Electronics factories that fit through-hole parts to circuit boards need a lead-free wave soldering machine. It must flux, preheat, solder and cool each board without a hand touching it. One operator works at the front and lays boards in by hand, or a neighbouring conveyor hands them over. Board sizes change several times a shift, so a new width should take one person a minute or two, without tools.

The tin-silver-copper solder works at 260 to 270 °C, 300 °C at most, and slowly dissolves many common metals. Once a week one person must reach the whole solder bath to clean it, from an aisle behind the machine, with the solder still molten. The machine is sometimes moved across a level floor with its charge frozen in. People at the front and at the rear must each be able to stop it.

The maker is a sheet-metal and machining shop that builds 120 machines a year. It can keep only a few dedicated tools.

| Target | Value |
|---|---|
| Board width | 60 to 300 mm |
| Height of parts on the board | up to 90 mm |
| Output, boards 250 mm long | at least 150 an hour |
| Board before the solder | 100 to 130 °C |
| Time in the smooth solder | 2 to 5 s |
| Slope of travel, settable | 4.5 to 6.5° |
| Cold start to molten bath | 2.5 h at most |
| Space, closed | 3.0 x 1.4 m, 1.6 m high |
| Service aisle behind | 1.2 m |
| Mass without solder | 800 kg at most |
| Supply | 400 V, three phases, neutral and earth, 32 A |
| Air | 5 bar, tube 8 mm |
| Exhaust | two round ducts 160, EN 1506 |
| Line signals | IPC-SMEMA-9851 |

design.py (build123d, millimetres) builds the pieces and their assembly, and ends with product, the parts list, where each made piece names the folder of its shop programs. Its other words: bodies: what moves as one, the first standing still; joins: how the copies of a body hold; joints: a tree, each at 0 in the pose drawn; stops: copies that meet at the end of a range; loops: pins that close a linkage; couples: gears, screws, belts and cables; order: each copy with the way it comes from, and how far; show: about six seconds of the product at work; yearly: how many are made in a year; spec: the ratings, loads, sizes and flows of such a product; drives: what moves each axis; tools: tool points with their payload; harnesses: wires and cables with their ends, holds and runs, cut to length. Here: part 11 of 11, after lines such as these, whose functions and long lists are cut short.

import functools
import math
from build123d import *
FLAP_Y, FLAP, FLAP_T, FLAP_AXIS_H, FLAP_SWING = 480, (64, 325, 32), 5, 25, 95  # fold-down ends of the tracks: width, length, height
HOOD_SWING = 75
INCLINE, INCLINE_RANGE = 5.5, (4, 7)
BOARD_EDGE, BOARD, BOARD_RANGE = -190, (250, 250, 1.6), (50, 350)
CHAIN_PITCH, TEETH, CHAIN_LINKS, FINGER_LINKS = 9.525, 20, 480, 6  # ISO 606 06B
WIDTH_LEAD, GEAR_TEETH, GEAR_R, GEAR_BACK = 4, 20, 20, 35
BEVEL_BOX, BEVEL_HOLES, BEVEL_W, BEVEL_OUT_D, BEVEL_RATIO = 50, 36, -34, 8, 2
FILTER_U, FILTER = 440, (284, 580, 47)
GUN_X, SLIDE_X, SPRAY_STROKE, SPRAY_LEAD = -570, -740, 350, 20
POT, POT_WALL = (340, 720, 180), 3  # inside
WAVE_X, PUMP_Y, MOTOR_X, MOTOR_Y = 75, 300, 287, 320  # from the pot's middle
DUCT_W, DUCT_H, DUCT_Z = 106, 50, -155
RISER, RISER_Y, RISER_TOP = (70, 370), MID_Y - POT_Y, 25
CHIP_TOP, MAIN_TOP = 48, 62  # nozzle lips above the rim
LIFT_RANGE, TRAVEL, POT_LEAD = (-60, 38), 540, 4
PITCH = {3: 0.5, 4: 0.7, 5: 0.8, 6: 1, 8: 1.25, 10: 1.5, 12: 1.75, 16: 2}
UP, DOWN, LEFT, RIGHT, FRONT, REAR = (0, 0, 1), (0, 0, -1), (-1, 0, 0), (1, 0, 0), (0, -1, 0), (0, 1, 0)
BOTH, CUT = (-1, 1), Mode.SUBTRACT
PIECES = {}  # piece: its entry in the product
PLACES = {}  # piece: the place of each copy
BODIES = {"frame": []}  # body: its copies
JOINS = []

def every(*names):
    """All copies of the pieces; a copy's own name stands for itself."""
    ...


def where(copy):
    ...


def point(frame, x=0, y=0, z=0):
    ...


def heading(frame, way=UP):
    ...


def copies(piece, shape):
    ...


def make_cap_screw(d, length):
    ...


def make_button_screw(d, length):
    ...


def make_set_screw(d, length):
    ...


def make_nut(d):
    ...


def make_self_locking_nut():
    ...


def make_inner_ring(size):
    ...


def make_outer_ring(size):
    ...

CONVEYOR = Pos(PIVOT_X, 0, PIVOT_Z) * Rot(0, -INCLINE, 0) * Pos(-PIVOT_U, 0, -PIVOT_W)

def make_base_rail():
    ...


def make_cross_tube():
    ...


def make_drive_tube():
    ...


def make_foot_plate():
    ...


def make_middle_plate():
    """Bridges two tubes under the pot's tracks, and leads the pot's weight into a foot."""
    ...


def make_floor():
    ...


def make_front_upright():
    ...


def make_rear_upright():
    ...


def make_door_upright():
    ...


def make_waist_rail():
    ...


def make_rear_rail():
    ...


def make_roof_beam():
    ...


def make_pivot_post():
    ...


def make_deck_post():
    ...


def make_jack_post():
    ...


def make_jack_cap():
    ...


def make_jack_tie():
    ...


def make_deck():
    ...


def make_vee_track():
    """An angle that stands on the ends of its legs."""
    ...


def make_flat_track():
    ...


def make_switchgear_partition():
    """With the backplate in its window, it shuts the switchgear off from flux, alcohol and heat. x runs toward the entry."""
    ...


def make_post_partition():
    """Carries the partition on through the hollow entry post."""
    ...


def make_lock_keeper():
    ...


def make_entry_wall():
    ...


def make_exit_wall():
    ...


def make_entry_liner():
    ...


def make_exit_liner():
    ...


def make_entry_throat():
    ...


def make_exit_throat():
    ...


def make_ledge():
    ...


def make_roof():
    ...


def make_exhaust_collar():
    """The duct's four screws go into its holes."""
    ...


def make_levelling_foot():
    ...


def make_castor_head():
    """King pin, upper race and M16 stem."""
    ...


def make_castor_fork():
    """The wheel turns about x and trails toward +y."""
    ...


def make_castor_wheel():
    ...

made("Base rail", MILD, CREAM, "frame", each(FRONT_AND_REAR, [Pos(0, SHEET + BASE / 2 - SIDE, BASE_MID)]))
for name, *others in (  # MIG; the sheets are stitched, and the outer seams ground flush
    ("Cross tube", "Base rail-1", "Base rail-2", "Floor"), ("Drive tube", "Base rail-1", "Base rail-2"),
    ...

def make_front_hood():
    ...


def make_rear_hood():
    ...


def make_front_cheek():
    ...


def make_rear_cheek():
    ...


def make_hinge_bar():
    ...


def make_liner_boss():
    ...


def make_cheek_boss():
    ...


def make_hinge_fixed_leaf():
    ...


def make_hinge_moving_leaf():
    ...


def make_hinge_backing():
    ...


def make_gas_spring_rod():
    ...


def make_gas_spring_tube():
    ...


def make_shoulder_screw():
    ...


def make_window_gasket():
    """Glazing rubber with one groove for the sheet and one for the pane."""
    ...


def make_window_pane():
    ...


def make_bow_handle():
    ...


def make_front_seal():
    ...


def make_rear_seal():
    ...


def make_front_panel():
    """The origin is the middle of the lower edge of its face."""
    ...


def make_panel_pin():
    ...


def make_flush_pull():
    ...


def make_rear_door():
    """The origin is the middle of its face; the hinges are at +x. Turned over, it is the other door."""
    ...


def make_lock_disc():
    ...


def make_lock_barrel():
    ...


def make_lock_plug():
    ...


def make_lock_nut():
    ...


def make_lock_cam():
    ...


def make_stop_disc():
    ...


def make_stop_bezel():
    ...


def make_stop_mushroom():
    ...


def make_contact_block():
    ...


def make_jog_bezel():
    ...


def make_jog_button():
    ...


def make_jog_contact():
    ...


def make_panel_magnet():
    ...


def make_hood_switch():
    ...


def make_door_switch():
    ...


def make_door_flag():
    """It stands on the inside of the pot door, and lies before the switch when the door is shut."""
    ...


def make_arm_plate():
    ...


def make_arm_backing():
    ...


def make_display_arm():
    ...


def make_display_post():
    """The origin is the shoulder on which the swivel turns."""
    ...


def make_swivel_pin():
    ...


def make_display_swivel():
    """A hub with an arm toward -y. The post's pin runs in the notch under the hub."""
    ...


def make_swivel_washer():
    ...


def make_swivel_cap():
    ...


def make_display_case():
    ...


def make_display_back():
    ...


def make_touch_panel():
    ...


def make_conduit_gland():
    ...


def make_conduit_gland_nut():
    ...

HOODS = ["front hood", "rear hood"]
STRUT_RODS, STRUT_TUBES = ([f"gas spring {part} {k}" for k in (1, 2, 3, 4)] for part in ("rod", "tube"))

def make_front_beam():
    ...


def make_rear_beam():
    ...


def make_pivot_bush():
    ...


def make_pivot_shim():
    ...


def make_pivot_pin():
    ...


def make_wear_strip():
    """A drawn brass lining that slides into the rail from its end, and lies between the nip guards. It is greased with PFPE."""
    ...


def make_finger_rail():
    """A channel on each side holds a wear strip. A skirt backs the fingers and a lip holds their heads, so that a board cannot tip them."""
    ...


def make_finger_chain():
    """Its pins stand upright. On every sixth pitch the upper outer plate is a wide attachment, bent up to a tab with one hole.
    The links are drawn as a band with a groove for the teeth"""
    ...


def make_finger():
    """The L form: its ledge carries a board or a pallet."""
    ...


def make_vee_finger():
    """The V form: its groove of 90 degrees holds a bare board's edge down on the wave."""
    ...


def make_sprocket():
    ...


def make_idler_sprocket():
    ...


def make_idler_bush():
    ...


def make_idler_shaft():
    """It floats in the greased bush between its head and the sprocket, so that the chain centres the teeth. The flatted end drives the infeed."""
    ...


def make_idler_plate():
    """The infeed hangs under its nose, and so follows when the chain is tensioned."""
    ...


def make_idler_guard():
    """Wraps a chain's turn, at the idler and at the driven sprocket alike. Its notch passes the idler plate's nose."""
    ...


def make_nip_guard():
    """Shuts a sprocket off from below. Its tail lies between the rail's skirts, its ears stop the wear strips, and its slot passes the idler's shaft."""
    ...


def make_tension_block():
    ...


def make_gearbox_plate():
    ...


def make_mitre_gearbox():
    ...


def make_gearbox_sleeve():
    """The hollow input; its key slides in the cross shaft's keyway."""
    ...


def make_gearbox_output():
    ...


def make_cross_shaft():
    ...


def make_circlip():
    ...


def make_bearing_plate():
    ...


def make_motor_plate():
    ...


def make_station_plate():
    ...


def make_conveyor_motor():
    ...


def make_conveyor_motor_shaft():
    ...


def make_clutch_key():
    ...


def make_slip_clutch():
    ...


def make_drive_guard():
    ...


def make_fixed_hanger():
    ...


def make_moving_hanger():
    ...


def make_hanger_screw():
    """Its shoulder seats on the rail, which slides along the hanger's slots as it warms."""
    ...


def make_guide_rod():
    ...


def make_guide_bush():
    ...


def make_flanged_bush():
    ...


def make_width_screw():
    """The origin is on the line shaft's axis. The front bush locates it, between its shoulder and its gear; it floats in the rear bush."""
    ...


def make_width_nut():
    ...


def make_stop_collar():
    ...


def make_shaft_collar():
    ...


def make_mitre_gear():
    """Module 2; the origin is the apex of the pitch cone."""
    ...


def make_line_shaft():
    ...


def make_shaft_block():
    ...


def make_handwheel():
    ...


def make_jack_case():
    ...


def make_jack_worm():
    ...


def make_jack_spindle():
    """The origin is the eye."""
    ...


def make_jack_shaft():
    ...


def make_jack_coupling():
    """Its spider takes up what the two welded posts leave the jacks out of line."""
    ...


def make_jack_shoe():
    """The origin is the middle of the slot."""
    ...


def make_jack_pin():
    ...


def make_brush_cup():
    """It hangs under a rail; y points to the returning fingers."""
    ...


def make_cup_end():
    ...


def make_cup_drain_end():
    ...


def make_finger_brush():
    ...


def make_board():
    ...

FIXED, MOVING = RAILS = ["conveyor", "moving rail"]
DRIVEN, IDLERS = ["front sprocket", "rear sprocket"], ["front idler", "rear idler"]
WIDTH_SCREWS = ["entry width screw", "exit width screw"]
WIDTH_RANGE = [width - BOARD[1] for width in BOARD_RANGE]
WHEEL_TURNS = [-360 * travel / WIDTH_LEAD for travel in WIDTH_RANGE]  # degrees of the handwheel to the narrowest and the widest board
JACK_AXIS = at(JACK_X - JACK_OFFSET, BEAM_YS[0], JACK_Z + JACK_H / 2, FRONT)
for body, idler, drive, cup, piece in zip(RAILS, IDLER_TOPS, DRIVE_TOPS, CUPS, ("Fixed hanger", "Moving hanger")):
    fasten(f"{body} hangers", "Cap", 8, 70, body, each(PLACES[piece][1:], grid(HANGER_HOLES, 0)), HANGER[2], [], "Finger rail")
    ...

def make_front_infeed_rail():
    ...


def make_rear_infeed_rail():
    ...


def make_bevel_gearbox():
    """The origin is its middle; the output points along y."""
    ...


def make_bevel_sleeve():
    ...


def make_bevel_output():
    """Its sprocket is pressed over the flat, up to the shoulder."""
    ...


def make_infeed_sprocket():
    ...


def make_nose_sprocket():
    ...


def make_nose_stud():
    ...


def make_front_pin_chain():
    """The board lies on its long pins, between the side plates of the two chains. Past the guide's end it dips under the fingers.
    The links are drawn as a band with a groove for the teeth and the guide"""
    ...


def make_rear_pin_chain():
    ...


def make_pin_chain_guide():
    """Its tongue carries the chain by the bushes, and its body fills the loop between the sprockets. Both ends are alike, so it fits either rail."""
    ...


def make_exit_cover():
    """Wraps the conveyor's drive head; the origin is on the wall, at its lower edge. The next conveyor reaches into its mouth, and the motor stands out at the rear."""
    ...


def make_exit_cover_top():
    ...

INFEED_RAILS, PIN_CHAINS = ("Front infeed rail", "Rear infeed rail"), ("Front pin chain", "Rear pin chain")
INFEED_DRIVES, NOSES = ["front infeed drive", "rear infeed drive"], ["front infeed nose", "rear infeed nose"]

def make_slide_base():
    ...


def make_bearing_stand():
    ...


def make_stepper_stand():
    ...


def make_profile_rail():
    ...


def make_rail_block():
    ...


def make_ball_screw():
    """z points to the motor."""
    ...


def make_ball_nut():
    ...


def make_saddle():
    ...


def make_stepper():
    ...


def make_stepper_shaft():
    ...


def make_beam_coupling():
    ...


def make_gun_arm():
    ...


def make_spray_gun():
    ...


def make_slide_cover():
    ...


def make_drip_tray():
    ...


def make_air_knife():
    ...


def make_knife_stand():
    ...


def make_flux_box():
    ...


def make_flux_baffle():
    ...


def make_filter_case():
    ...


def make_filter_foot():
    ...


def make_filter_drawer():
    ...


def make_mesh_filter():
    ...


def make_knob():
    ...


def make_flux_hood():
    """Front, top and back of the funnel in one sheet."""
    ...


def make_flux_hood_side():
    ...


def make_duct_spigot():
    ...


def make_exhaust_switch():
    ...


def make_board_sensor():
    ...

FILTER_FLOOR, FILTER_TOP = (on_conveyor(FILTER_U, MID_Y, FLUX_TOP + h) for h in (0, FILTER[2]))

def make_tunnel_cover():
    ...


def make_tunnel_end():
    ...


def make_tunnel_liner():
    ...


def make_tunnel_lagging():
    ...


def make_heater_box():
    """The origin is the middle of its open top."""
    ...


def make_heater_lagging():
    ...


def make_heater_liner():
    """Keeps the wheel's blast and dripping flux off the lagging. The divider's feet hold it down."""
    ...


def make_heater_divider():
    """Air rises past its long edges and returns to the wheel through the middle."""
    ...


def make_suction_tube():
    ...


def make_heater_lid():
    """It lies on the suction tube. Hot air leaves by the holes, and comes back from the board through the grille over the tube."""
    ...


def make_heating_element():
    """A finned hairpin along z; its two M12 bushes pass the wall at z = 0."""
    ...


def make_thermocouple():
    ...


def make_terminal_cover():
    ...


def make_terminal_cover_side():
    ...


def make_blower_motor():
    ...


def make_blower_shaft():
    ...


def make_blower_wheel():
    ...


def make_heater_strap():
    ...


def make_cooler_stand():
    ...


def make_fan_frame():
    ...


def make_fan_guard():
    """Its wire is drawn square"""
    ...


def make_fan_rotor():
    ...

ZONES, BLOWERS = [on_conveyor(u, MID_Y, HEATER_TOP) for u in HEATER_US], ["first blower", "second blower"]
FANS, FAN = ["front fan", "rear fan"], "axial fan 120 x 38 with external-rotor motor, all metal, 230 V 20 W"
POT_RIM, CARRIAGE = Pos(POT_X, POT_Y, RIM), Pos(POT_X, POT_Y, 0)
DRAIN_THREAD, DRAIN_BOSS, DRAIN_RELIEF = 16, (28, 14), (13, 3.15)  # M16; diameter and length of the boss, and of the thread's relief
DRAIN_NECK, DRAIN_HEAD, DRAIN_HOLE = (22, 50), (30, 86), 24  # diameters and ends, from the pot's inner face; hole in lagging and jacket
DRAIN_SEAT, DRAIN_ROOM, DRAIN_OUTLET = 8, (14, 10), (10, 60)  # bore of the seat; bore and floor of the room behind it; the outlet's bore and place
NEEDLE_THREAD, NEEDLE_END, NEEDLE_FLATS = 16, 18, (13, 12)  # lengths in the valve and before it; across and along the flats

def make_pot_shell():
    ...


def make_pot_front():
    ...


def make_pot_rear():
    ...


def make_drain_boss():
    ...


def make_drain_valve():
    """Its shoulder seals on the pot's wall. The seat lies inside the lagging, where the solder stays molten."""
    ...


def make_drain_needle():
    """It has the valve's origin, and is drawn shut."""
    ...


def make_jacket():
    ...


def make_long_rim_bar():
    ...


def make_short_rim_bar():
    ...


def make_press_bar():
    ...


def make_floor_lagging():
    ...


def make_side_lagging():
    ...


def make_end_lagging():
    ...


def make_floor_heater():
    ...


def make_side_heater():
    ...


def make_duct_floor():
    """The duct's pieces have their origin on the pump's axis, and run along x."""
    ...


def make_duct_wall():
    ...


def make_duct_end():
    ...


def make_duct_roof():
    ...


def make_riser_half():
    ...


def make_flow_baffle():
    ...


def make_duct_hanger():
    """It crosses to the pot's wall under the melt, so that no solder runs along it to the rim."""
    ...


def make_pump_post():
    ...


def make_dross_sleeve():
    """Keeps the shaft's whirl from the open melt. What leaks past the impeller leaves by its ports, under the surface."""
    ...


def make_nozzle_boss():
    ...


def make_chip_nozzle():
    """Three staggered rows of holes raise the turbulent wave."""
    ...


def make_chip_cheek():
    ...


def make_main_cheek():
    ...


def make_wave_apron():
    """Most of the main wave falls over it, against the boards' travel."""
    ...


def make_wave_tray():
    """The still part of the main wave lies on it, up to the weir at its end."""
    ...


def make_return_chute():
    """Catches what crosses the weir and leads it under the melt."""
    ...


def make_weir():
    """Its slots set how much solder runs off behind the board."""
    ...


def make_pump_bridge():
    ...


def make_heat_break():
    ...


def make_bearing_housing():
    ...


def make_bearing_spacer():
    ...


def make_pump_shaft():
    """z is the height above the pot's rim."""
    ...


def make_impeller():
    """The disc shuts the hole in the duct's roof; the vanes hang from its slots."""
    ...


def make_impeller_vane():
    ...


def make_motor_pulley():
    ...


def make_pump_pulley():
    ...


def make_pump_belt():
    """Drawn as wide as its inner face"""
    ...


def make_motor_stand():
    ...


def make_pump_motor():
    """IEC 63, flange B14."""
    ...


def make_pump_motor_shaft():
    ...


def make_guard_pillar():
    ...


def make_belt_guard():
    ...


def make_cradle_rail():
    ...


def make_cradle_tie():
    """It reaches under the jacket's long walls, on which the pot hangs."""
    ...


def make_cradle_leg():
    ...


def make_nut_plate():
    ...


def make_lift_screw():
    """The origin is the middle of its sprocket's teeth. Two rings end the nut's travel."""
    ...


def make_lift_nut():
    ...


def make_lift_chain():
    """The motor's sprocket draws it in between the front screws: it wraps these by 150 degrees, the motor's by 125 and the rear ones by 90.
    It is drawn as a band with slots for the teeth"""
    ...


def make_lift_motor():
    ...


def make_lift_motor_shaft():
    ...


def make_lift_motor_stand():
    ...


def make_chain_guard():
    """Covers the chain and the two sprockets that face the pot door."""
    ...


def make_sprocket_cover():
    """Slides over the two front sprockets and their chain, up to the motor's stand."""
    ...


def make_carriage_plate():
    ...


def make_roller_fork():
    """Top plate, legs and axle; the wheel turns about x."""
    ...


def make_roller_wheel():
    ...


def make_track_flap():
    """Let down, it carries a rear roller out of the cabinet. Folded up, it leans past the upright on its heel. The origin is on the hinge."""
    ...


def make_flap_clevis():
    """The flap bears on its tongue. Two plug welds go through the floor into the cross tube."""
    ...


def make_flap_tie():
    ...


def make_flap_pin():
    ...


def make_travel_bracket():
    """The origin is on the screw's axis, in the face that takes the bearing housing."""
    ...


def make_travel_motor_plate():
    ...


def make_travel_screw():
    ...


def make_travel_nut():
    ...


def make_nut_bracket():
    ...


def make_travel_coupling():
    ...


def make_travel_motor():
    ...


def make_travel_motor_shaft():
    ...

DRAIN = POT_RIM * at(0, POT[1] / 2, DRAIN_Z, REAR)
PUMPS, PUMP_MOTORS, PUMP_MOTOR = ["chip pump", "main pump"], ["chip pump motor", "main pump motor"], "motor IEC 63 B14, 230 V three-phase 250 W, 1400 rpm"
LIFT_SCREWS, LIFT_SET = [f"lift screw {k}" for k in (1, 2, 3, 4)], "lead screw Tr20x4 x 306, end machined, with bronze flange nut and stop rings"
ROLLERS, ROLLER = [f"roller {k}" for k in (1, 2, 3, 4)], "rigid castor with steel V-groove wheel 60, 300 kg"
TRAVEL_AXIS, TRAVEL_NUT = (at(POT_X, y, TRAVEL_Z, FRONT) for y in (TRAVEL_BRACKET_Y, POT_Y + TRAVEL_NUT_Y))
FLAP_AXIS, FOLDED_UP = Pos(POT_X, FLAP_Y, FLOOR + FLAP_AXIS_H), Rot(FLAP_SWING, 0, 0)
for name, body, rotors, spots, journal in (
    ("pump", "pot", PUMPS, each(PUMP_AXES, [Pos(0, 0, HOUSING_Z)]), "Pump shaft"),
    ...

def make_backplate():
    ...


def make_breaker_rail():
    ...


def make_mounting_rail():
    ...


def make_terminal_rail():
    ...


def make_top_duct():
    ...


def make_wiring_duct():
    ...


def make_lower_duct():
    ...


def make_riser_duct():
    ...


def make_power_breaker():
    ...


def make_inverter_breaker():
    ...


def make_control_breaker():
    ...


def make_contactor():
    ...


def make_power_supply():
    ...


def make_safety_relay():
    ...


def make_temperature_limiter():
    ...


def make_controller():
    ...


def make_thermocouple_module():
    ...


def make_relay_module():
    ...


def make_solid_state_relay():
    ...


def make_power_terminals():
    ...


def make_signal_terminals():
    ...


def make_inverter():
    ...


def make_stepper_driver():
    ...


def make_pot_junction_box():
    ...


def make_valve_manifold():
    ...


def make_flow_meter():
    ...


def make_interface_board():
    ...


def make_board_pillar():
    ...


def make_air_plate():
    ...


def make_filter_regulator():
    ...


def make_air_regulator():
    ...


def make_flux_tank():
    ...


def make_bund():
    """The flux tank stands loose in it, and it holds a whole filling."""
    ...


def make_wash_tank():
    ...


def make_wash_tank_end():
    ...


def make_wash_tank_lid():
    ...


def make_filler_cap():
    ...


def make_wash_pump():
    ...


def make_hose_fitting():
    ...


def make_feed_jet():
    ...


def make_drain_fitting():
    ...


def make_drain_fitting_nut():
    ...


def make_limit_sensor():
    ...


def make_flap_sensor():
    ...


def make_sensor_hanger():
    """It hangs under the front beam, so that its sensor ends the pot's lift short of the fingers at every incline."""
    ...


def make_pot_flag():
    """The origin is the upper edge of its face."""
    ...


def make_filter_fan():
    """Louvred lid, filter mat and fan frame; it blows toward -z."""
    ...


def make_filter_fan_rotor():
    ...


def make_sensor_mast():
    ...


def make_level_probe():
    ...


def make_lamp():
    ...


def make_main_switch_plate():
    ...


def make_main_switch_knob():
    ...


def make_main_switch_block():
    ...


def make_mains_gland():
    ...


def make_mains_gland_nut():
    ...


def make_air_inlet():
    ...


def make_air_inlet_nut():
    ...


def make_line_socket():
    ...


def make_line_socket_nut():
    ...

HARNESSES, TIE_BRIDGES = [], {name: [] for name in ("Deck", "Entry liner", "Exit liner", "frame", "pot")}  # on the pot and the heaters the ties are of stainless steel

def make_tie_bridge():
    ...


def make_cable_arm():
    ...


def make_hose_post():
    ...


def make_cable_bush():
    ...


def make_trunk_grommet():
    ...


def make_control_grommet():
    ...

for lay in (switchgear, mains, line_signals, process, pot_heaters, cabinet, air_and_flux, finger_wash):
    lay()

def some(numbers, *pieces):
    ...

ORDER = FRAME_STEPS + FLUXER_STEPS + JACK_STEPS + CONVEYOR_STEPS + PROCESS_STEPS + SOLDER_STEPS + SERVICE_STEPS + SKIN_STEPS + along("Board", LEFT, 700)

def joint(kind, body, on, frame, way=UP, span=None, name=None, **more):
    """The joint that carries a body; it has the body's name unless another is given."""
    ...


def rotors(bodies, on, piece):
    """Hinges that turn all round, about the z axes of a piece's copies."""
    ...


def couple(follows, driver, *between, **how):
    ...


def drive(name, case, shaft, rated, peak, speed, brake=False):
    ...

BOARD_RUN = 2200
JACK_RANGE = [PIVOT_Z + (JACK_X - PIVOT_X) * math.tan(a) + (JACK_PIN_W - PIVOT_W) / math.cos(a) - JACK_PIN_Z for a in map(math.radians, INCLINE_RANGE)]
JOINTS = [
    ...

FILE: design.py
    joint("slide", "jack spindles", "frame", PLACES["Jack spindle"][0], UP, JACK_RANGE, after={"pot lift": LIFT_RANGE[0]}, holds_by=["Jack case-1", "Jack spindle-1"]),
    joint("hinge", "jack shaft", "frame", JACK_AXIS),
    joint("slide", MOVING, FIXED, PLACES["Guide bush"][0], UP, WIDTH_RANGE, "width"),
    joint("hinge", "line shaft", FIXED, PLACES["Line shaft"][0], UP, WHEEL_TURNS[::-1]),
    *rotors(WIDTH_SCREWS, FIXED, "Width screw"), *rotors(["cross shaft"], FIXED, "Cross shaft"),
    joint("hinge", "rear sleeve", MOVING, PLACES["Gearbox sleeve"][1]),
    *[joint("hinge", body, on, spot) for body, on, spot in zip(DRIVEN + IDLERS, RAILS * 2, PLACES["Gearbox output"] + PLACES["Idler sprocket"])],
    *[joint("hinge", body, on, spot) for body, on, spot in zip(INFEED_DRIVES + NOSES, RAILS * 2, PLACES["Infeed sprocket"] + PLACES["Nose sprocket"])],
    joint("slide", "board", FIXED, PLACES["Board"][0], RIGHT, (0, BOARD_RUN), loose=True),
    # Fluxer, preheater, cooler
    joint("slide", "spray saddle", "frame", PLACES["Rail block"][0], REAR, (-SPRAY_STROKE / 2, SPRAY_STROKE / 2), "spray traverse"),
    joint("hinge", "spray screw", "frame", PLACES["Ball screw"][0], DOWN),
    joint("slide", "filter drawer", FIXED, FILTER_FLOOR, FRONT, (0, FILTER[1]), comes_out=True, after={"display": -45, "front hood": HOOD_SWING}),
    *rotors(BLOWERS, FIXED, "Blower shaft"), *rotors(FANS, "frame", "Fan rotor"), *rotors(["filter fan"], "frame", "Filter fan rotor"),
    # Solder station
    joint("hinge", "track flaps", "frame", FLAP_AXIS, LEFT, (0, FLAP_SWING), after={"lock 6": 90, "pot door": 120}),
    joint("slide", "carriage", "frame", TRAVEL_NUT, DOWN, (0, TRAVEL), "pot travel",
          after={"rear hood": HOOD_SWING, "lock 6": 90, "pot door": 120, "track flaps": FLAP_SWING, "pot lift": LIFT_RANGE[0]}),
    joint("hinge", "travel screw", "frame", TRAVEL_AXIS, DOWN), *rotors(ROLLERS, "carriage", "Roller wheel"),
    joint("slide", "pot", "carriage", PLACES["Nut plate"][0], UP, LIFT_RANGE, "pot lift", after={"incline": INCLINE_RANGE[1] - INCLINE}),
    *rotors(LIFT_SCREWS, "carriage", "Lift screw"), joint("hinge", "lift motor", "carriage", where("Sprocket-7")),
    joint("screw", "drain needle", "pot", DRAIN, UP, (0, 360 * NEEDLE_THREAD / PITCH[DRAIN_THREAD]), pitch=PITCH[DRAIN_THREAD], comes_out=True,
          after={"lock 6": 90, "pot door": 120}),
    *rotors(PUMPS, "pot", "Pump pulley"), *rotors(PUMP_MOTORS, "pot", "Motor pulley"),
]
STOP_PAIRS = [
    *[{"joint": "width", "at": end, "between": ["Moving hanger-1", f"Stop collar-{k}"]} for k, end in enumerate(WIDTH_RANGE, 1)],
    *[{"joint": "pot travel", "at": end, "between": ["Travel nut-1", f"Stop collar-{k}"]} for k, end in enumerate((0, TRAVEL), 3)],
    *[{"joint": "track flaps", "at": end, "between": ["Track flap-1", stop]} for end, stop in ((0, "Floor-1"), (FLAP_SWING, "Flap clevis-1"))],
    {"joint": "drain needle", "at": 0, "between": ["Drain needle-1", "Drain valve-1"]},
    *[{"joint": body, "at": HOOD_SWING, "between": some([k], "Gas spring rod", "Gas spring tube")} for body, k in zip(HOODS, (1, 3))],
]
LOOPS = [
    *[{"between": [body, HOODS[k // 2]], "at": point(spot), "axis": RIGHT} for k, (body, spot) in enumerate(zip(STRUT_TUBES, PLACES["Gas spring tube"]))],
    {"between": [FIXED, "jack spindles"], "type": "slot", "at": point(PLACES["Jack pin"][0]), "axis": REAR, "along": heading(CONVEYOR, RIGHT)},
]
COUPLES = [
    couple("jack shaft", "jack spindles", "Jack worm-1", "Jack spindle-1", ratio=360, unit=True),
    *[couple(body, "line shaft", f"Mitre gear-{k + 2}", f"Mitre gear-{k}", ratio=1) for k, body in enumerate(WIDTH_SCREWS, 1)],
    couple("width", WIDTH_SCREWS[0], "Width nut-1", "Width screw-1", ratio=-WIDTH_LEAD / 360, unit=True),
    couple("rear sleeve", "cross shaft", "Gearbox sleeve-2", "Cross shaft-1", ratio=1),
    couple(DRIVEN[0], "cross shaft", "Gearbox output-1", "Gearbox sleeve-1", ratio=-1, unit=True),
    couple(DRIVEN[1], "rear sleeve", "Gearbox output-2", "Gearbox sleeve-2", ratio=1, unit=True),
    *[couple(idler, driven, f"Idler sprocket-{k}", f"Sprocket-{k}", belt=f"Finger chain-{k}") for k, (idler, driven) in enumerate(zip(IDLERS, DRIVEN), 1)],
    *[couple(body, idler, f"Bevel output-{k}", f"Bevel sleeve-{k}", ratio=-BEVEL_RATIO, unit=True) for k, (body, idler) in enumerate(zip(INFEED_DRIVES, IDLERS), 1)],
    *[couple(nose, body, f"Nose sprocket-{k}", f"Infeed sprocket-{k}", belt=f"{chain}-1") for k, (nose, body, chain) in enumerate(zip(NOSES, INFEED_DRIVES, PIN_CHAINS), 1)],
    couple("spray screw", "spray traverse", "Ball screw-1", "Ball nut-1", ratio=-360 / SPRAY_LEAD, unit=True),
    couple("travel screw", "pot travel", "Travel screw-1", "Travel nut-1", ratio=-360 / POT_LEAD, unit=True),
    couple(LIFT_SCREWS[0], "pot lift", "Lift screw-1", "Lift nut-1", ratio=-360 / POT_LEAD, unit=True),
    *[couple(body, LIFT_SCREWS[0], f"Sprocket-{k}", "Sprocket-3", belt="Lift chain-1") for k, body in enumerate(LIFT_SCREWS[1:], 4)],
    couple("lift motor", LIFT_SCREWS[0], "Sprocket-7", "Sprocket-3", belt="Lift chain-1", crossed=True),
    *[couple(body, "pot travel", f"Roller wheel-{k}", ("Vee track-1", "Flat track-1")[k > 2], friction=True) for k, body in enumerate(ROLLERS, 1)],
    *[couple(motor, pump, f"Motor pulley-{k}", f"Pump pulley-{k}", belt=f"Pump belt-{k}") for k, (motor, pump) in enumerate(zip(PUMP_MOTORS, PUMPS), 1)],
]
DRIVES = [  # the lead screws are taken at 30 % efficiency, the ball screw at 90 %
    drive("cross shaft", "Conveyor motor-1", "Conveyor motor shaft-1", 15, 15, 70),  # the clutch's setting; 2.2 m a minute
    drive("spray traverse", "Stepper-1", "Stepper shaft-1", 150, 330, 300),
    drive("pot lift", "Lift motor-1", "Lift motor shaft-1", 7000, 8000, 1.7, brake=True),
    drive("pot travel", "Travel motor-1", "Travel motor shaft-1", 1400, 1500, 9.5),
    *[drive(body, f"Pump motor-{k}", f"Pump motor shaft-{k}", 2.6, 3.9, 5250) for k, body in enumerate(PUMPS, 1)],
    *[drive(body, f"Blower motor-{k}", f"Blower shaft-{k}", 0.3, 0.45, 16800) for k, body in enumerate(BLOWERS, 1)],
    *[drive(body, f"Fan frame-{k}", f"Fan rotor-{k}", 0.015, 0.02, 15600) for k, body in enumerate(FANS, 1)],
    drive("filter fan", "Filter fan-1", "Filter fan rotor-1", 0.015, 0.02, 15600),
]


def running(board, seconds, **others):
    turns = {body: 2 * board for body in PUMPS + BLOWERS + FANS}
    moves = {"board": board, "cross shaft": round(board * 360 / (TEETH * CHAIN_PITCH)), **turns, **{k.replace("_", " "): v for k, v in others.items()}}
    return {"move": moves, "seconds": seconds, "steady": True}


SHOW = [
    {"move": {"main switch": 90, "display": -45}, "seconds": 0.4},
    {"light": True, "seconds": 0.1},
    {"move": {"front hood": HOOD_SWING, "rear hood": HOOD_SWING}, "seconds": 0.7},
    running(230, 0.5, spray_traverse=-175), running(470, 0.5, spray_traverse=75), running(BOARD_RUN, 2.2, spray_traverse=0),
    {"move": {"line shaft": WHEEL_TURNS[0], "incline": 1.5, "pot lift": LIFT_RANGE[0], "lock 6": 90}, "seconds": 0.9},
    {"move": {"pot door": 120}, "seconds": 0.5},
    {"move": {"track flaps": FLAP_SWING}, "seconds": 0.3},
    {"move": {"pot travel": TRAVEL}, "seconds": 0.7},
]

if __name__ == "__main__":
    assembly = Compound(children=[
        *copies("Base rail", make_base_rail()),  # Base rail
        *copies("Cross tube", make_cross_tube()),  # Cross tube
        *copies("Drive tube", make_drive_tube()),  # Drive tube
        *copies("Foot plate", make_foot_plate()),  # Foot plate
        *copies("Middle plate", make_middle_plate()),  # Middle plate
        *copies("Floor", make_floor()),  # Floor
        *copies("Front upright", make_front_upright()),  # Front upright
        *copies("Rear upright", make_rear_upright()),  # Rear upright
        *copies("Door upright", make_door_upright()),  # Door upright
        *copies("Waist rail", make_waist_rail()),  # Waist rail
        *copies("Rear rail", make_rear_rail()),  # Rear rail
        *copies("Roof beam", make_roof_beam()),  # Roof beam
        *copies("Pivot post", make_pivot_post()),  # Pivot post
        *copies("Deck post", make_deck_post()),  # Deck post
        *copies("Jack post", make_jack_post()),  # Jack post
        *copies("Jack cap", make_jack_cap()),  # Jack cap
        *copies("Jack tie", make_jack_tie()),  # Jack tie
        *copies("Deck", make_deck()),  # Deck
        *copies("Vee track", make_vee_track()),  # Vee track
        *copies("Flat track", make_flat_track()),  # Flat track
        *copies("Lock keeper", make_lock_keeper()),  # Lock keeper
        *copies("Entry wall", make_entry_wall()),  # Entry wall
        *copies("Exit wall", make_exit_wall()),  # Exit wall
        *copies("Entry liner", make_entry_liner()),  # Entry liner
        *copies("Exit liner", make_exit_liner()),  # Exit liner
        *copies("Entry throat", make_entry_throat()),  # Entry throat
        *copies("Exit throat", make_exit_throat()),  # Exit throat
        *copies("Switchgear partition", make_switchgear_partition()),  # Switchgear partition
        *copies("Post partition", make_post_partition()),  # Post partition
        *copies("Ledge", make_ledge()),  # Ledge
        *copies("Roof", make_roof()),  # Roof
        *copies("Exhaust collar", make_exhaust_collar()),  # Exhaust collar
        *copies("Levelling foot", make_levelling_foot()),  # Levelling foot
        *copies("Nut M16", make_nut(16)),  # Nut M16
        *copies("Castor head", make_castor_head()),  # Castor head
        *copies("Castor fork", make_castor_fork()),  # Castor fork
        *copies("Castor wheel", make_castor_wheel()),  # Castor wheel
        *copies("Front hood", make_front_hood()),  # Front hood
        *copies("Rear hood", make_rear_hood()),  # Rear hood
        *copies("Front cheek", make_front_cheek()),  # Front cheek
        *copies("Rear cheek", make_rear_cheek()),  # Rear cheek
        *copies("Hinge bar", make_hinge_bar()),  # Hinge bar
        *copies("Liner boss", make_liner_boss()),  # Liner boss
        *copies("Cheek boss", make_cheek_boss()),  # Cheek boss
        *copies("Gas spring rod", make_gas_spring_rod()),  # Gas spring rod
        *copies("Gas spring tube", make_gas_spring_tube()),  # Gas spring tube
        *copies("Shoulder screw", make_shoulder_screw()),  # Shoulder screw
        *copies("Window gasket", make_window_gasket()),  # Window gasket
        *copies("Window pane", make_window_pane()),  # Window pane
        *copies("Bow handle", make_bow_handle()),  # Bow handle
        *copies("Button screw M6x10", make_button_screw(6, 10)),  # Button screw M6x10
        *copies("Front seal", make_front_seal()),  # Front seal
        *copies("Rear seal", make_rear_seal()),  # Rear seal
        *copies("Hood switch", make_hood_switch()),  # Hood switch
        *copies("Door switch", make_door_switch()),  # Door switch
        *copies("Button screw M4x16", make_button_screw(4, 16)),  # Button screw M4x16
        *copies("Front panel", make_front_panel()),  # Front panel
        *copies("Panel pin", make_panel_pin()),  # Panel pin
        *copies("Flush pull", make_flush_pull()),  # Flush pull
        *copies("Panel magnet", make_panel_magnet()),  # Panel magnet
        *copies("Rear door", make_rear_door()),  # Rear door
        *copies("Door flag", make_door_flag()),  # Door flag
        *copies("Hinge fixed leaf", make_hinge_fixed_leaf()),  # Hinge fixed leaf
        *copies("Hinge moving leaf", make_hinge_moving_leaf()),  # Hinge moving leaf
        *copies("Hinge backing", make_hinge_backing()),  # Hinge backing
        *copies("Button screw M5x10", make_button_screw(5, 10)),  # Button screw M5x10
        *copies("Nut M5", make_nut(5)),  # Nut M5
        *copies("Lock disc", make_lock_disc()),  # Lock disc
        *copies("Lock barrel", make_lock_barrel()),  # Lock barrel
        *copies("Lock plug", make_lock_plug()),  # Lock plug
        *copies("Lock nut", make_lock_nut()),  # Lock nut
        *copies("Lock cam", make_lock_cam()),  # Lock cam
        *copies("Stop disc", make_stop_disc()),  # Stop disc
        *copies("Stop bezel", make_stop_bezel()),  # Stop bezel
        *copies("Stop mushroom", make_stop_mushroom()),  # Stop mushroom
        *copies("Contact block", make_contact_block()),  # Contact block
        *copies("Jog bezel", make_jog_bezel()),  # Jog bezel
        *copies("Jog button", make_jog_button()),  # Jog button
        *copies("Jog contact", make_jog_contact()),  # Jog contact
        *copies("Arm plate", make_arm_plate()),  # Arm plate
        *copies("Arm backing", make_arm_backing()),  # Arm backing
        *copies("Display arm", make_display_arm()),  # Display arm
        *copies("Display post", make_display_post()),  # Display post
        *copies("Swivel pin", make_swivel_pin()),  # Swivel pin
        *copies("Display swivel", make_display_swivel()),  # Display swivel
        *copies("Swivel washer", make_swivel_washer()),  # Swivel washer
        *copies("Swivel cap", make_swivel_cap()),  # Swivel cap
        *copies("Display back", make_display_back()),  # Display back
        *copies("Display case", make_display_case()),  # Display case
        *copies("Touch panel", make_touch_panel()),  # Touch panel
        *copies("Cap screw M5x16", make_cap_screw(5, 16)),  # Cap screw M5x16
        *copies("Button screw M6x12", make_button_screw(6, 12)),  # Button screw M6x12
        *copies("Button screw M4x8", make_button_screw(4, 8)),  # Button screw M4x8
        *copies("Conduit gland", make_conduit_gland()),  # Conduit gland
        *copies("Conduit gland nut", make_conduit_gland_nut()),  # Conduit gland nut
        *copies("Front beam", make_front_beam()),  # Front beam
        *copies("Rear beam", make_rear_beam()),  # Rear beam
        *copies("Pivot bush", make_pivot_bush()),  # Pivot bush
        *copies("Pivot pin", make_pivot_pin()),  # Pivot pin
        *copies("Pivot shim", make_pivot_shim()),  # Pivot shim
        *copies("Cap screw M5x10", make_cap_screw(5, 10)),  # Cap screw M5x10
        *copies("Station plate", make_station_plate()),  # Station plate
        *copies("Cap screw M6x20", make_cap_screw(6, 20)),  # Cap screw M6x20
        *copies("Fixed hanger", make_fixed_hanger()),  # Fixed hanger
        *copies("Moving hanger", make_moving_hanger()),  # Moving hanger
        *copies("Guide rod", make_guide_rod()),  # Guide rod
        *copies("Guide bush", make_guide_bush()),  # Guide bush
        *copies("Width screw", make_width_screw()),  # Width screw
        *copies("Width nut", make_width_nut()),  # Width nut
        *copies("Stop collar", make_stop_collar()),  # Stop collar
        *copies("Shaft block", make_shaft_block()),  # Shaft block
        *copies("Flanged bush", make_flanged_bush()),  # Flanged bush
        *copies("Line shaft", make_line_shaft()),  # Line shaft
        *copies("Shaft collar", make_shaft_collar()),  # Shaft collar
        *copies("Mitre gear", make_mitre_gear()),  # Mitre gear
        *copies("Handwheel", make_handwheel()),  # Handwheel
        *copies("Cap screw M5x50", make_cap_screw(5, 50)),  # Cap screw M5x50
        *copies("Cap screw M8x25", make_cap_screw(8, 25)),  # Cap screw M8x25
        *copies("Cap screw M5x20", make_cap_screw(5, 20)),  # Cap screw M5x20
        *copies("Set screw M6x16", make_set_screw(6, 16)),  # Set screw M6x16
        *copies("Finger rail", make_finger_rail()),  # Finger rail
        *copies("Wear strip", make_wear_strip()),  # Wear strip
        *copies("Idler plate", make_idler_plate()),  # Idler plate
        *copies("Idler guard", make_idler_guard()),  # Idler guard
        *copies("Nip guard", make_nip_guard()),  # Nip guard
        *copies("Tension block", make_tension_block()),  # Tension block
        *copies("Gearbox plate", make_gearbox_plate()),  # Gearbox plate
        *copies("Idler bush", make_idler_bush()),  # Idler bush
        *copies("Idler shaft", make_idler_shaft()),  # Idler shaft
        *copies("Idler sprocket", make_idler_sprocket()),  # Idler sprocket
        *copies("Mitre gearbox", make_mitre_gearbox()),  # Mitre gearbox
        *copies("Gearbox sleeve", make_gearbox_sleeve()),  # Gearbox sleeve
        *copies("Gearbox output", make_gearbox_output()),  # Gearbox output
        *copies("Sprocket", make_sprocket()),  # Sprocket
        *copies("Finger chain", make_finger_chain()),  # Finger chain
        *copies("Finger", make_finger()),  # Finger
        *copies("Vee finger", make_vee_finger()),  # Vee finger
        *copies("Brush cup", make_brush_cup()),  # Brush cup
        *copies("Cup end", make_cup_end()),  # Cup end
        *copies("Cup drain end", make_cup_drain_end()),  # Cup drain end
        *copies("Finger brush", make_finger_brush()),  # Finger brush
        *copies("Hanger screw", make_hanger_screw()),  # Hanger screw
        *copies("Cap screw M8x70", make_cap_screw(8, 70)),  # Cap screw M8x70
        *copies("Cap screw M5x25", make_cap_screw(5, 25)),  # Cap screw M5x25
        *copies("Set screw M6x40", make_set_screw(6, 40)),  # Set screw M6x40
        *copies("Bearing plate", make_bearing_plate()),  # Bearing plate
        *copies("Cross shaft", make_cross_shaft()),  # Cross shaft
        *copies("Outer ring 6202", make_outer_ring(6202)),  # Outer ring 6202
        *copies("Inner ring 6202", make_inner_ring(6202)),  # Inner ring 6202
        *copies("Circlip", make_circlip()),  # Circlip
        *copies("Slip clutch", make_slip_clutch()),  # Slip clutch
        *copies("Clutch key", make_clutch_key()),  # Clutch key
        *copies("Motor plate", make_motor_plate()),  # Motor plate
        *copies("Drive guard", make_drive_guard()),  # Drive guard
        *copies("Conveyor motor", make_conveyor_motor()),  # Conveyor motor
        *copies("Conveyor motor shaft", make_conveyor_motor_shaft()),  # Conveyor motor shaft
        *copies("Cap screw M6x70", make_cap_screw(6, 70)),  # Cap screw M6x70
        *copies("Jack case", make_jack_case()),  # Jack case
        *copies("Jack worm", make_jack_worm()),  # Jack worm
        *copies("Jack spindle", make_jack_spindle()),  # Jack spindle
        *copies("Jack shaft", make_jack_shaft()),  # Jack shaft
        *copies("Jack coupling", make_jack_coupling()),  # Jack coupling
        *copies("Jack shoe", make_jack_shoe()),  # Jack shoe
        *copies("Jack pin", make_jack_pin()),  # Jack pin
        *copies("Nut M8", make_nut(8)),  # Nut M8
        *copies("Board", make_board()),  # Board
        *copies("Front infeed rail", make_front_infeed_rail()),  # Front infeed rail
        *copies("Rear infeed rail", make_rear_infeed_rail()),  # Rear infeed rail
        *copies("Bevel gearbox", make_bevel_gearbox()),  # Bevel gearbox
        *copies("Bevel sleeve", make_bevel_sleeve()),  # Bevel sleeve
        *copies("Bevel output", make_bevel_output()),  # Bevel output
        *copies("Infeed sprocket", make_infeed_sprocket()),  # Infeed sprocket
        *copies("Nose stud", make_nose_stud()),  # Nose stud
        *copies("Nose sprocket", make_nose_sprocket()),  # Nose sprocket
        *copies("Pin chain guide", make_pin_chain_guide()),  # Pin chain guide
        *copies("Front pin chain", make_front_pin_chain()),  # Front pin chain
        *copies("Rear pin chain", make_rear_pin_chain()),  # Rear pin chain
        *copies("Exit cover", make_exit_cover()),  # Exit cover
        *copies("Exit cover top", make_exit_cover_top()),  # Exit cover top
        *copies("Slide base", make_slide_base()),  # Slide base
        *copies("Bearing stand", make_bearing_stand()),  # Bearing stand
        *copies("Stepper stand", make_stepper_stand()),  # Stepper stand
        *copies("Profile rail", make_profile_rail()),  # Profile rail
        *copies("Rail block", make_rail_block()),  # Rail block
        *copies("Ball screw", make_ball_screw()),  # Ball screw
        *copies("Ball nut", make_ball_nut()),  # Ball nut
        *copies("Stepper", make_stepper()),  # Stepper
        *copies("Stepper shaft", make_stepper_shaft()),  # Stepper shaft
        *copies("Beam coupling", make_beam_coupling()),  # Beam coupling
        *copies("Saddle", make_saddle()),  # Saddle
        *copies("Gun arm", make_gun_arm()),  # Gun arm
        *copies("Spray gun", make_spray_gun()),  # Spray gun
        *copies("Slide cover", make_slide_cover()),  # Slide cover
        *copies("Drip tray", make_drip_tray()),  # Drip tray
        *copies("Air knife", make_air_knife()),  # Air knife
        *copies("Knife stand", make_knife_stand()),  # Knife stand
        *copies("Outer ring 6001", make_outer_ring(6001)),  # Outer ring 6001
        *copies("Inner ring 6001", make_inner_ring(6001)),  # Inner ring 6001
        *copies("Cap screw M5x12", make_cap_screw(5, 12)),  # Cap screw M5x12
        *copies("Cap screw M3x12", make_cap_screw(3, 12)),  # Cap screw M3x12
        *copies("Cap screw M4x12", make_cap_screw(4, 12)),  # Cap screw M4x12
        *copies("Set screw M4x10", make_set_screw(4, 10)),  # Set screw M4x10
        *copies("Set screw M4x8", make_set_screw(4, 8)),  # Set screw M4x8
        *copies("Flux box", make_flux_box()),  # Flux box
        *copies("Flux baffle", make_flux_baffle()),  # Flux baffle
        *copies("Filter case", make_filter_case()),  # Filter case
        *copies("Filter foot", make_filter_foot()),  # Filter foot
        *copies("Flux hood", make_flux_hood()),  # Flux hood
        *copies("Flux hood side", make_flux_hood_side()),  # Flux hood side
        *copies("Filter drawer", make_filter_drawer()),  # Filter drawer

        *copies("Mesh filter", make_mesh_filter()),  # Mesh filter
        *copies("Knob", make_knob()),  # Knob
        *copies("Duct spigot", make_duct_spigot()),  # Duct spigot
        *copies("Board sensor", make_board_sensor()),  # Board sensor
        *copies("Exhaust switch", make_exhaust_switch()),  # Exhaust switch
        *copies("Nut M12", make_nut(12)),  # Nut M12
        *copies("Button screw M3x6", make_button_screw(3, 6)),  # Button screw M3x6
        *copies("Cap screw M3x16", make_cap_screw(3, 16)),  # Cap screw M3x16
        *copies("Tunnel cover", make_tunnel_cover()),  # Tunnel cover
        *copies("Tunnel end", make_tunnel_end()),  # Tunnel end
        *copies("Tunnel liner", make_tunnel_liner()),  # Tunnel liner
        *copies("Tunnel lagging", make_tunnel_lagging()),  # Tunnel lagging
        *copies("Heater box", make_heater_box()),  # Heater box
        *copies("Heater lagging", make_heater_lagging()),  # Heater lagging
        *copies("Heater liner", make_heater_liner()),  # Heater liner
        *copies("Heater divider", make_heater_divider()),  # Heater divider
        *copies("Suction tube", make_suction_tube()),  # Suction tube
        *copies("Heater lid", make_heater_lid()),  # Heater lid
        *copies("Heater strap", make_heater_strap()),  # Heater strap
        *copies("Terminal cover", make_terminal_cover()),  # Terminal cover
        *copies("Terminal cover side", make_terminal_cover_side()),  # Terminal cover side
        *copies("Heating element", make_heating_element()),  # Heating element
        *copies("Thermocouple", make_thermocouple()),  # Thermocouple
        *copies("Blower motor", make_blower_motor()),  # Blower motor
        *copies("Blower shaft", make_blower_shaft()),  # Blower shaft
        *copies("Blower wheel", make_blower_wheel()),  # Blower wheel
        *copies("Cooler stand", make_cooler_stand()),  # Cooler stand
        *copies("Fan frame", make_fan_frame()),  # Fan frame
        *copies("Fan rotor", make_fan_rotor()),  # Fan rotor
        *copies("Fan guard", make_fan_guard()),  # Fan guard
        *copies("Cap screw M4x45", make_cap_screw(4, 45)),  # Cap screw M4x45
        *copies("Pot shell", make_pot_shell()),  # Pot shell
        *copies("Pot rear", make_pot_rear()),  # Pot rear
        *copies("Pot front", make_pot_front()),  # Pot front
        *copies("Drain boss", make_drain_boss()),  # Drain boss
        *copies("Drain valve", make_drain_valve()),  # Drain valve
        *copies("Drain needle", make_drain_needle()),  # Drain needle
        *copies("Jacket", make_jacket()),  # Jacket
        *copies("Long rim bar", make_long_rim_bar()),  # Long rim bar
        *copies("Short rim bar", make_short_rim_bar()),  # Short rim bar
        *copies("Floor lagging", make_floor_lagging()),  # Floor lagging
        *copies("Side lagging", make_side_lagging()),  # Side lagging
        *copies("End lagging", make_end_lagging()),  # End lagging
        *copies("Floor heater", make_floor_heater()),  # Floor heater
        *copies("Side heater", make_side_heater()),  # Side heater
        *copies("Press bar", make_press_bar()),  # Press bar
        *copies("Set screw M8x30", make_set_screw(8, 30)),  # Set screw M8x30
        *copies("Pot junction box", make_pot_junction_box()),  # Pot junction box
        *copies("Duct floor", make_duct_floor()),  # Duct floor
        *copies("Duct wall", make_duct_wall()),  # Duct wall
        *copies("Duct end", make_duct_end()),  # Duct end
        *copies("Duct roof", make_duct_roof()),  # Duct roof
        *copies("Pump post", make_pump_post()),  # Pump post
        *copies("Dross sleeve", make_dross_sleeve()),  # Dross sleeve
        *copies("Riser half", make_riser_half()),  # Riser half
        *copies("Flow baffle", make_flow_baffle()),  # Flow baffle
        *copies("Duct hanger", make_duct_hanger()),  # Duct hanger
        *copies("Chip nozzle", make_chip_nozzle()),  # Chip nozzle
        *copies("Chip cheek", make_chip_cheek()),  # Chip cheek
        *copies("Wave apron", make_wave_apron()),  # Wave apron
        *copies("Wave tray", make_wave_tray()),  # Wave tray
        *copies("Return chute", make_return_chute()),  # Return chute
        *copies("Main cheek", make_main_cheek()),  # Main cheek
        *copies("Weir", make_weir()),  # Weir
        *copies("Nozzle boss", make_nozzle_boss()),  # Nozzle boss
        *copies("Button screw M5x12", make_button_screw(5, 12)),  # Button screw M5x12
        *copies("Pump bridge", make_pump_bridge()),  # Pump bridge
        *copies("Guard pillar", make_guard_pillar()),  # Guard pillar
        *copies("Belt guard", make_belt_guard()),  # Belt guard
        *copies("Pump shaft", make_pump_shaft()),  # Pump shaft
        *copies("Impeller", make_impeller()),  # Impeller
        *copies("Impeller vane", make_impeller_vane()),  # Impeller vane
        *copies("Pump pulley", make_pump_pulley()),  # Pump pulley
        *copies("Motor pulley", make_motor_pulley()),  # Motor pulley
        *copies("Motor stand", make_motor_stand()),  # Motor stand
        *copies("Pump motor", make_pump_motor()),  # Pump motor
        *copies("Pump motor shaft", make_pump_motor_shaft()),  # Pump motor shaft
        *copies("Pump belt", make_pump_belt()),  # Pump belt
        *copies("Heat break", make_heat_break()),  # Heat break
        *copies("Cap screw M8x12", make_cap_screw(8, 12)),  # Cap screw M8x12
        *copies("Cradle rail", make_cradle_rail()),  # Cradle rail
        *copies("Cradle tie", make_cradle_tie()),  # Cradle tie
        *copies("Cradle leg", make_cradle_leg()),  # Cradle leg
        *copies("Nut plate", make_nut_plate()),  # Nut plate
        *copies("Lift screw", make_lift_screw()),  # Lift screw
        *copies("Lift nut", make_lift_nut()),  # Lift nut
        *copies("Carriage plate", make_carriage_plate()),  # Carriage plate
        *copies("Lift motor stand", make_lift_motor_stand()),  # Lift motor stand
        *copies("Lift motor", make_lift_motor()),  # Lift motor
        *copies("Lift motor shaft", make_lift_motor_shaft()),  # Lift motor shaft
        *copies("Lift chain", make_lift_chain()),  # Lift chain
        *copies("Cap screw M6x16", make_cap_screw(6, 16)),  # Cap screw M6x16
        *copies("Chain guard", make_chain_guard()),  # Chain guard
        *copies("Sprocket cover", make_sprocket_cover()),  # Sprocket cover
        *copies("Self locking nut", make_self_locking_nut()),  # Self locking nut
        *copies("Roller fork", make_roller_fork()),  # Roller fork
        *copies("Roller wheel", make_roller_wheel()),  # Roller wheel
        *copies("Travel bracket", make_travel_bracket()),  # Travel bracket
        *copies("Travel motor plate", make_travel_motor_plate()),  # Travel motor plate
        *copies("Travel screw", make_travel_screw()),  # Travel screw
        *copies("Travel nut", make_travel_nut()),  # Travel nut
        *copies("Nut bracket", make_nut_bracket()),  # Nut bracket
        *copies("Travel coupling", make_travel_coupling()),  # Travel coupling
        *copies("Travel motor", make_travel_motor()),  # Travel motor
        *copies("Travel motor shaft", make_travel_motor_shaft()),  # Travel motor shaft
        *copies("Flap clevis", make_flap_clevis()),  # Flap clevis
        *copies("Track flap", make_track_flap()),  # Track flap
        *copies("Flap tie", make_flap_tie()),  # Flap tie
        *copies("Flap pin", make_flap_pin()),  # Flap pin
        *copies("Bearing housing", make_bearing_housing()),  # Bearing housing
        *copies("Bearing spacer", make_bearing_spacer()),  # Bearing spacer
        *copies("Pump outer ring 6202", make_outer_ring(6202)),  # Pump outer ring 6202
        *copies("Pump inner ring 6202", make_inner_ring(6202)),  # Pump inner ring 6202
        *copies("Cap screw M6x25", make_cap_screw(6, 25)),  # Cap screw M6x25
        *copies("Set screw M6x10", make_set_screw(6, 10)),  # Set screw M6x10
        *copies("Set screw M5x8", make_set_screw(5, 8)),  # Set screw M5x8
        *copies("Set screw M5x6", make_set_screw(5, 6)),  # Set screw M5x6
        *copies("Backplate", make_backplate()),  # Backplate
        *copies("Breaker rail", make_breaker_rail()),  # Breaker rail
        *copies("Power breaker", make_power_breaker()),  # Power breaker
        *copies("Inverter breaker", make_inverter_breaker()),  # Inverter breaker
        *copies("Control breaker", make_control_breaker()),  # Control breaker
        *copies("Contactor", make_contactor()),  # Contactor
        *copies("Power supply", make_power_supply()),  # Power supply
        *copies("Safety relay", make_safety_relay()),  # Safety relay
        *copies("Temperature limiter", make_temperature_limiter()),  # Temperature limiter
        *copies("Mounting rail", make_mounting_rail()),  # Mounting rail
        *copies("Controller", make_controller()),  # Controller
        *copies("Thermocouple module", make_thermocouple_module()),  # Thermocouple module
        *copies("Relay module", make_relay_module()),  # Relay module
        *copies("Solid state relay", make_solid_state_relay()),  # Solid state relay
        *copies("Terminal rail", make_terminal_rail()),  # Terminal rail
        *copies("Signal terminals", make_signal_terminals()),  # Signal terminals
        *copies("Power terminals", make_power_terminals()),  # Power terminals
        *copies("Top duct", make_top_duct()),  # Top duct
        *copies("Wiring duct", make_wiring_duct()),  # Wiring duct
        *copies("Lower duct", make_lower_duct()),  # Lower duct
        *copies("Riser duct", make_riser_duct()),  # Riser duct
        *copies("Inverter", make_inverter()),  # Inverter
        *copies("Stepper driver", make_stepper_driver()),  # Stepper driver
        *copies("Interface board", make_interface_board()),  # Interface board
        *copies("Board pillar", make_board_pillar()),  # Board pillar
        *copies("Air plate", make_air_plate()),  # Air plate
        *copies("Filter regulator", make_filter_regulator()),  # Filter regulator
        *copies("Air regulator", make_air_regulator()),  # Air regulator
        *copies("Valve manifold", make_valve_manifold()),  # Valve manifold
        *copies("Flow meter", make_flow_meter()),  # Flow meter
        *copies("Bund", make_bund()),  # Bund
        *copies("Flux tank", make_flux_tank()),  # Flux tank
        *copies("Wash tank", make_wash_tank()),  # Wash tank
        *copies("Wash tank end", make_wash_tank_end()),  # Wash tank end
        *copies("Wash tank lid", make_wash_tank_lid()),  # Wash tank lid
        *copies("Filler cap", make_filler_cap()),  # Filler cap
        *copies("Wash pump", make_wash_pump()),  # Wash pump
        *copies("Hose fitting", make_hose_fitting()),  # Hose fitting
        *copies("Feed jet", make_feed_jet()),  # Feed jet
        *copies("Drain fitting", make_drain_fitting()),  # Drain fitting
        *copies("Drain fitting nut", make_drain_fitting_nut()),  # Drain fitting nut
        *copies("Nut M6", make_nut(6)),  # Nut M6
        *copies("Sensor mast", make_sensor_mast()),  # Sensor mast
        *copies("Sensor hanger", make_sensor_hanger()),  # Sensor hanger
        *copies("Pot flag", make_pot_flag()),  # Pot flag
        *copies("Limit sensor", make_limit_sensor()),  # Limit sensor
        *copies("Button screw M3x16", make_button_screw(3, 16)),  # Button screw M3x16
        *copies("Flap sensor", make_flap_sensor()),  # Flap sensor
        *copies("Cap screw M3x30", make_cap_screw(3, 30)),  # Cap screw M3x30
        *copies("Filter fan", make_filter_fan()),  # Filter fan
        *copies("Filter fan rotor", make_filter_fan_rotor()),  # Filter fan rotor
        *copies("Level probe", make_level_probe()),  # Level probe
        *copies("Lamp", make_lamp()),  # Lamp
        *copies("Main switch plate", make_main_switch_plate()),  # Main switch plate
        *copies("Main switch knob", make_main_switch_knob()),  # Main switch knob
        *copies("Main switch block", make_main_switch_block()),  # Main switch block
        *copies("Mains gland", make_mains_gland()),  # Mains gland
        *copies("Mains gland nut", make_mains_gland_nut()),  # Mains gland nut
        *copies("Air inlet", make_air_inlet()),  # Air inlet
        *copies("Air inlet nut", make_air_inlet_nut()),  # Air inlet nut
        *copies("Line socket", make_line_socket()),  # Line socket
        *copies("Line socket nut", make_line_socket_nut()),  # Line socket nut
        *copies("Cable arm", make_cable_arm()),  # Cable arm
        *copies("Hose post", make_hose_post()),  # Hose post
        *copies("Cable bush", make_cable_bush()),  # Cable bush
        *copies("Trunk grommet", make_trunk_grommet()),  # Trunk grommet
        *copies("Tie bridge", make_tie_bridge()),  # Tie bridge
        *copies("Control grommet", make_control_grommet()),  # Control grommet
    ])

product = {
    "name": "Lead-free wave soldering machine",
    "yearly": 120,
    "pieces": PIECES,
    "bodies": BODIES,
    "joins": JOINS,
    "joints": JOINTS,
    "stops": STOP_PAIRS,
    "loops": LOOPS,
    "couples": COUPLES,
    "drives": DRIVES,
    "tools": [{"on": "Pot shell-1", "at": point(POT_RIM, z=-POT[2] / 2), "payload_kg": 260}],  # the solder
    "harnesses": [harness.listed() for harness in HARNESSES],
    "order": ORDER,
    "show": SHOW,
    "spec": {
        "size": [2721, 1260, 1431],
        "grams": 600000,  # an estimate, without solder
        "volts": 400, "watts": 15000, "bar": 5, "rpm": 875, "range_c": [20, 300],
        "hot": {**dict.fromkeys(every("Floor heater", "Side heater"), 350), **dict.fromkeys(every("Heating element"), 400), "Pot shell-1": 300},
        "wetted": every("Pot shell", "Pot front", "Pot rear", "Duct wall", "Riser half", "Chip nozzle", "Wave apron", "Wave tray", "Return chute", "Pump shaft", "Impeller"),
        "loads": [{"joint": "cross shaft", "newton_metres": 15}, {"in": "Flux tank-1", "bar": 4.5}],  # the clutch's and the safety valve's settings
        "work": [{"drive": "line shaft", "by": "hand", "out": "width", "travel": BOARD_RANGE[1] - BOARD_RANGE[0], "newtons": 100}],
        "flows": [
            *[{"of": "solder", "in": point(POT_RIM, i * WAVE_X, PUMP_Y + 18, DUCT_Z + 1), "out": point(POT_RIM, i * WAVE_X, RISER_Y, top - 5)}
              for i, top in zip(BOTH, (CHIP_TOP, MAIN_TOP))],
            {"of": "solder", "in": point(DRAIN, z=2 - DRAIN_BOSS[1]), "out": point(DRAIN, 0, DRAIN_HEAD[0] / 2 - 2, DRAIN_OUTLET[1]),
             "open": {"drain needle": 1080}, "shut": {"drain needle": 0}}],
        "meets": ["molten tin-silver-copper solder", "flux"],
        "mates": [["Exhaust collar-1", "round duct 160"], ["Exhaust collar-2", "round duct 160"], ["Air inlet-1", "push-in 8"]],
    },
}
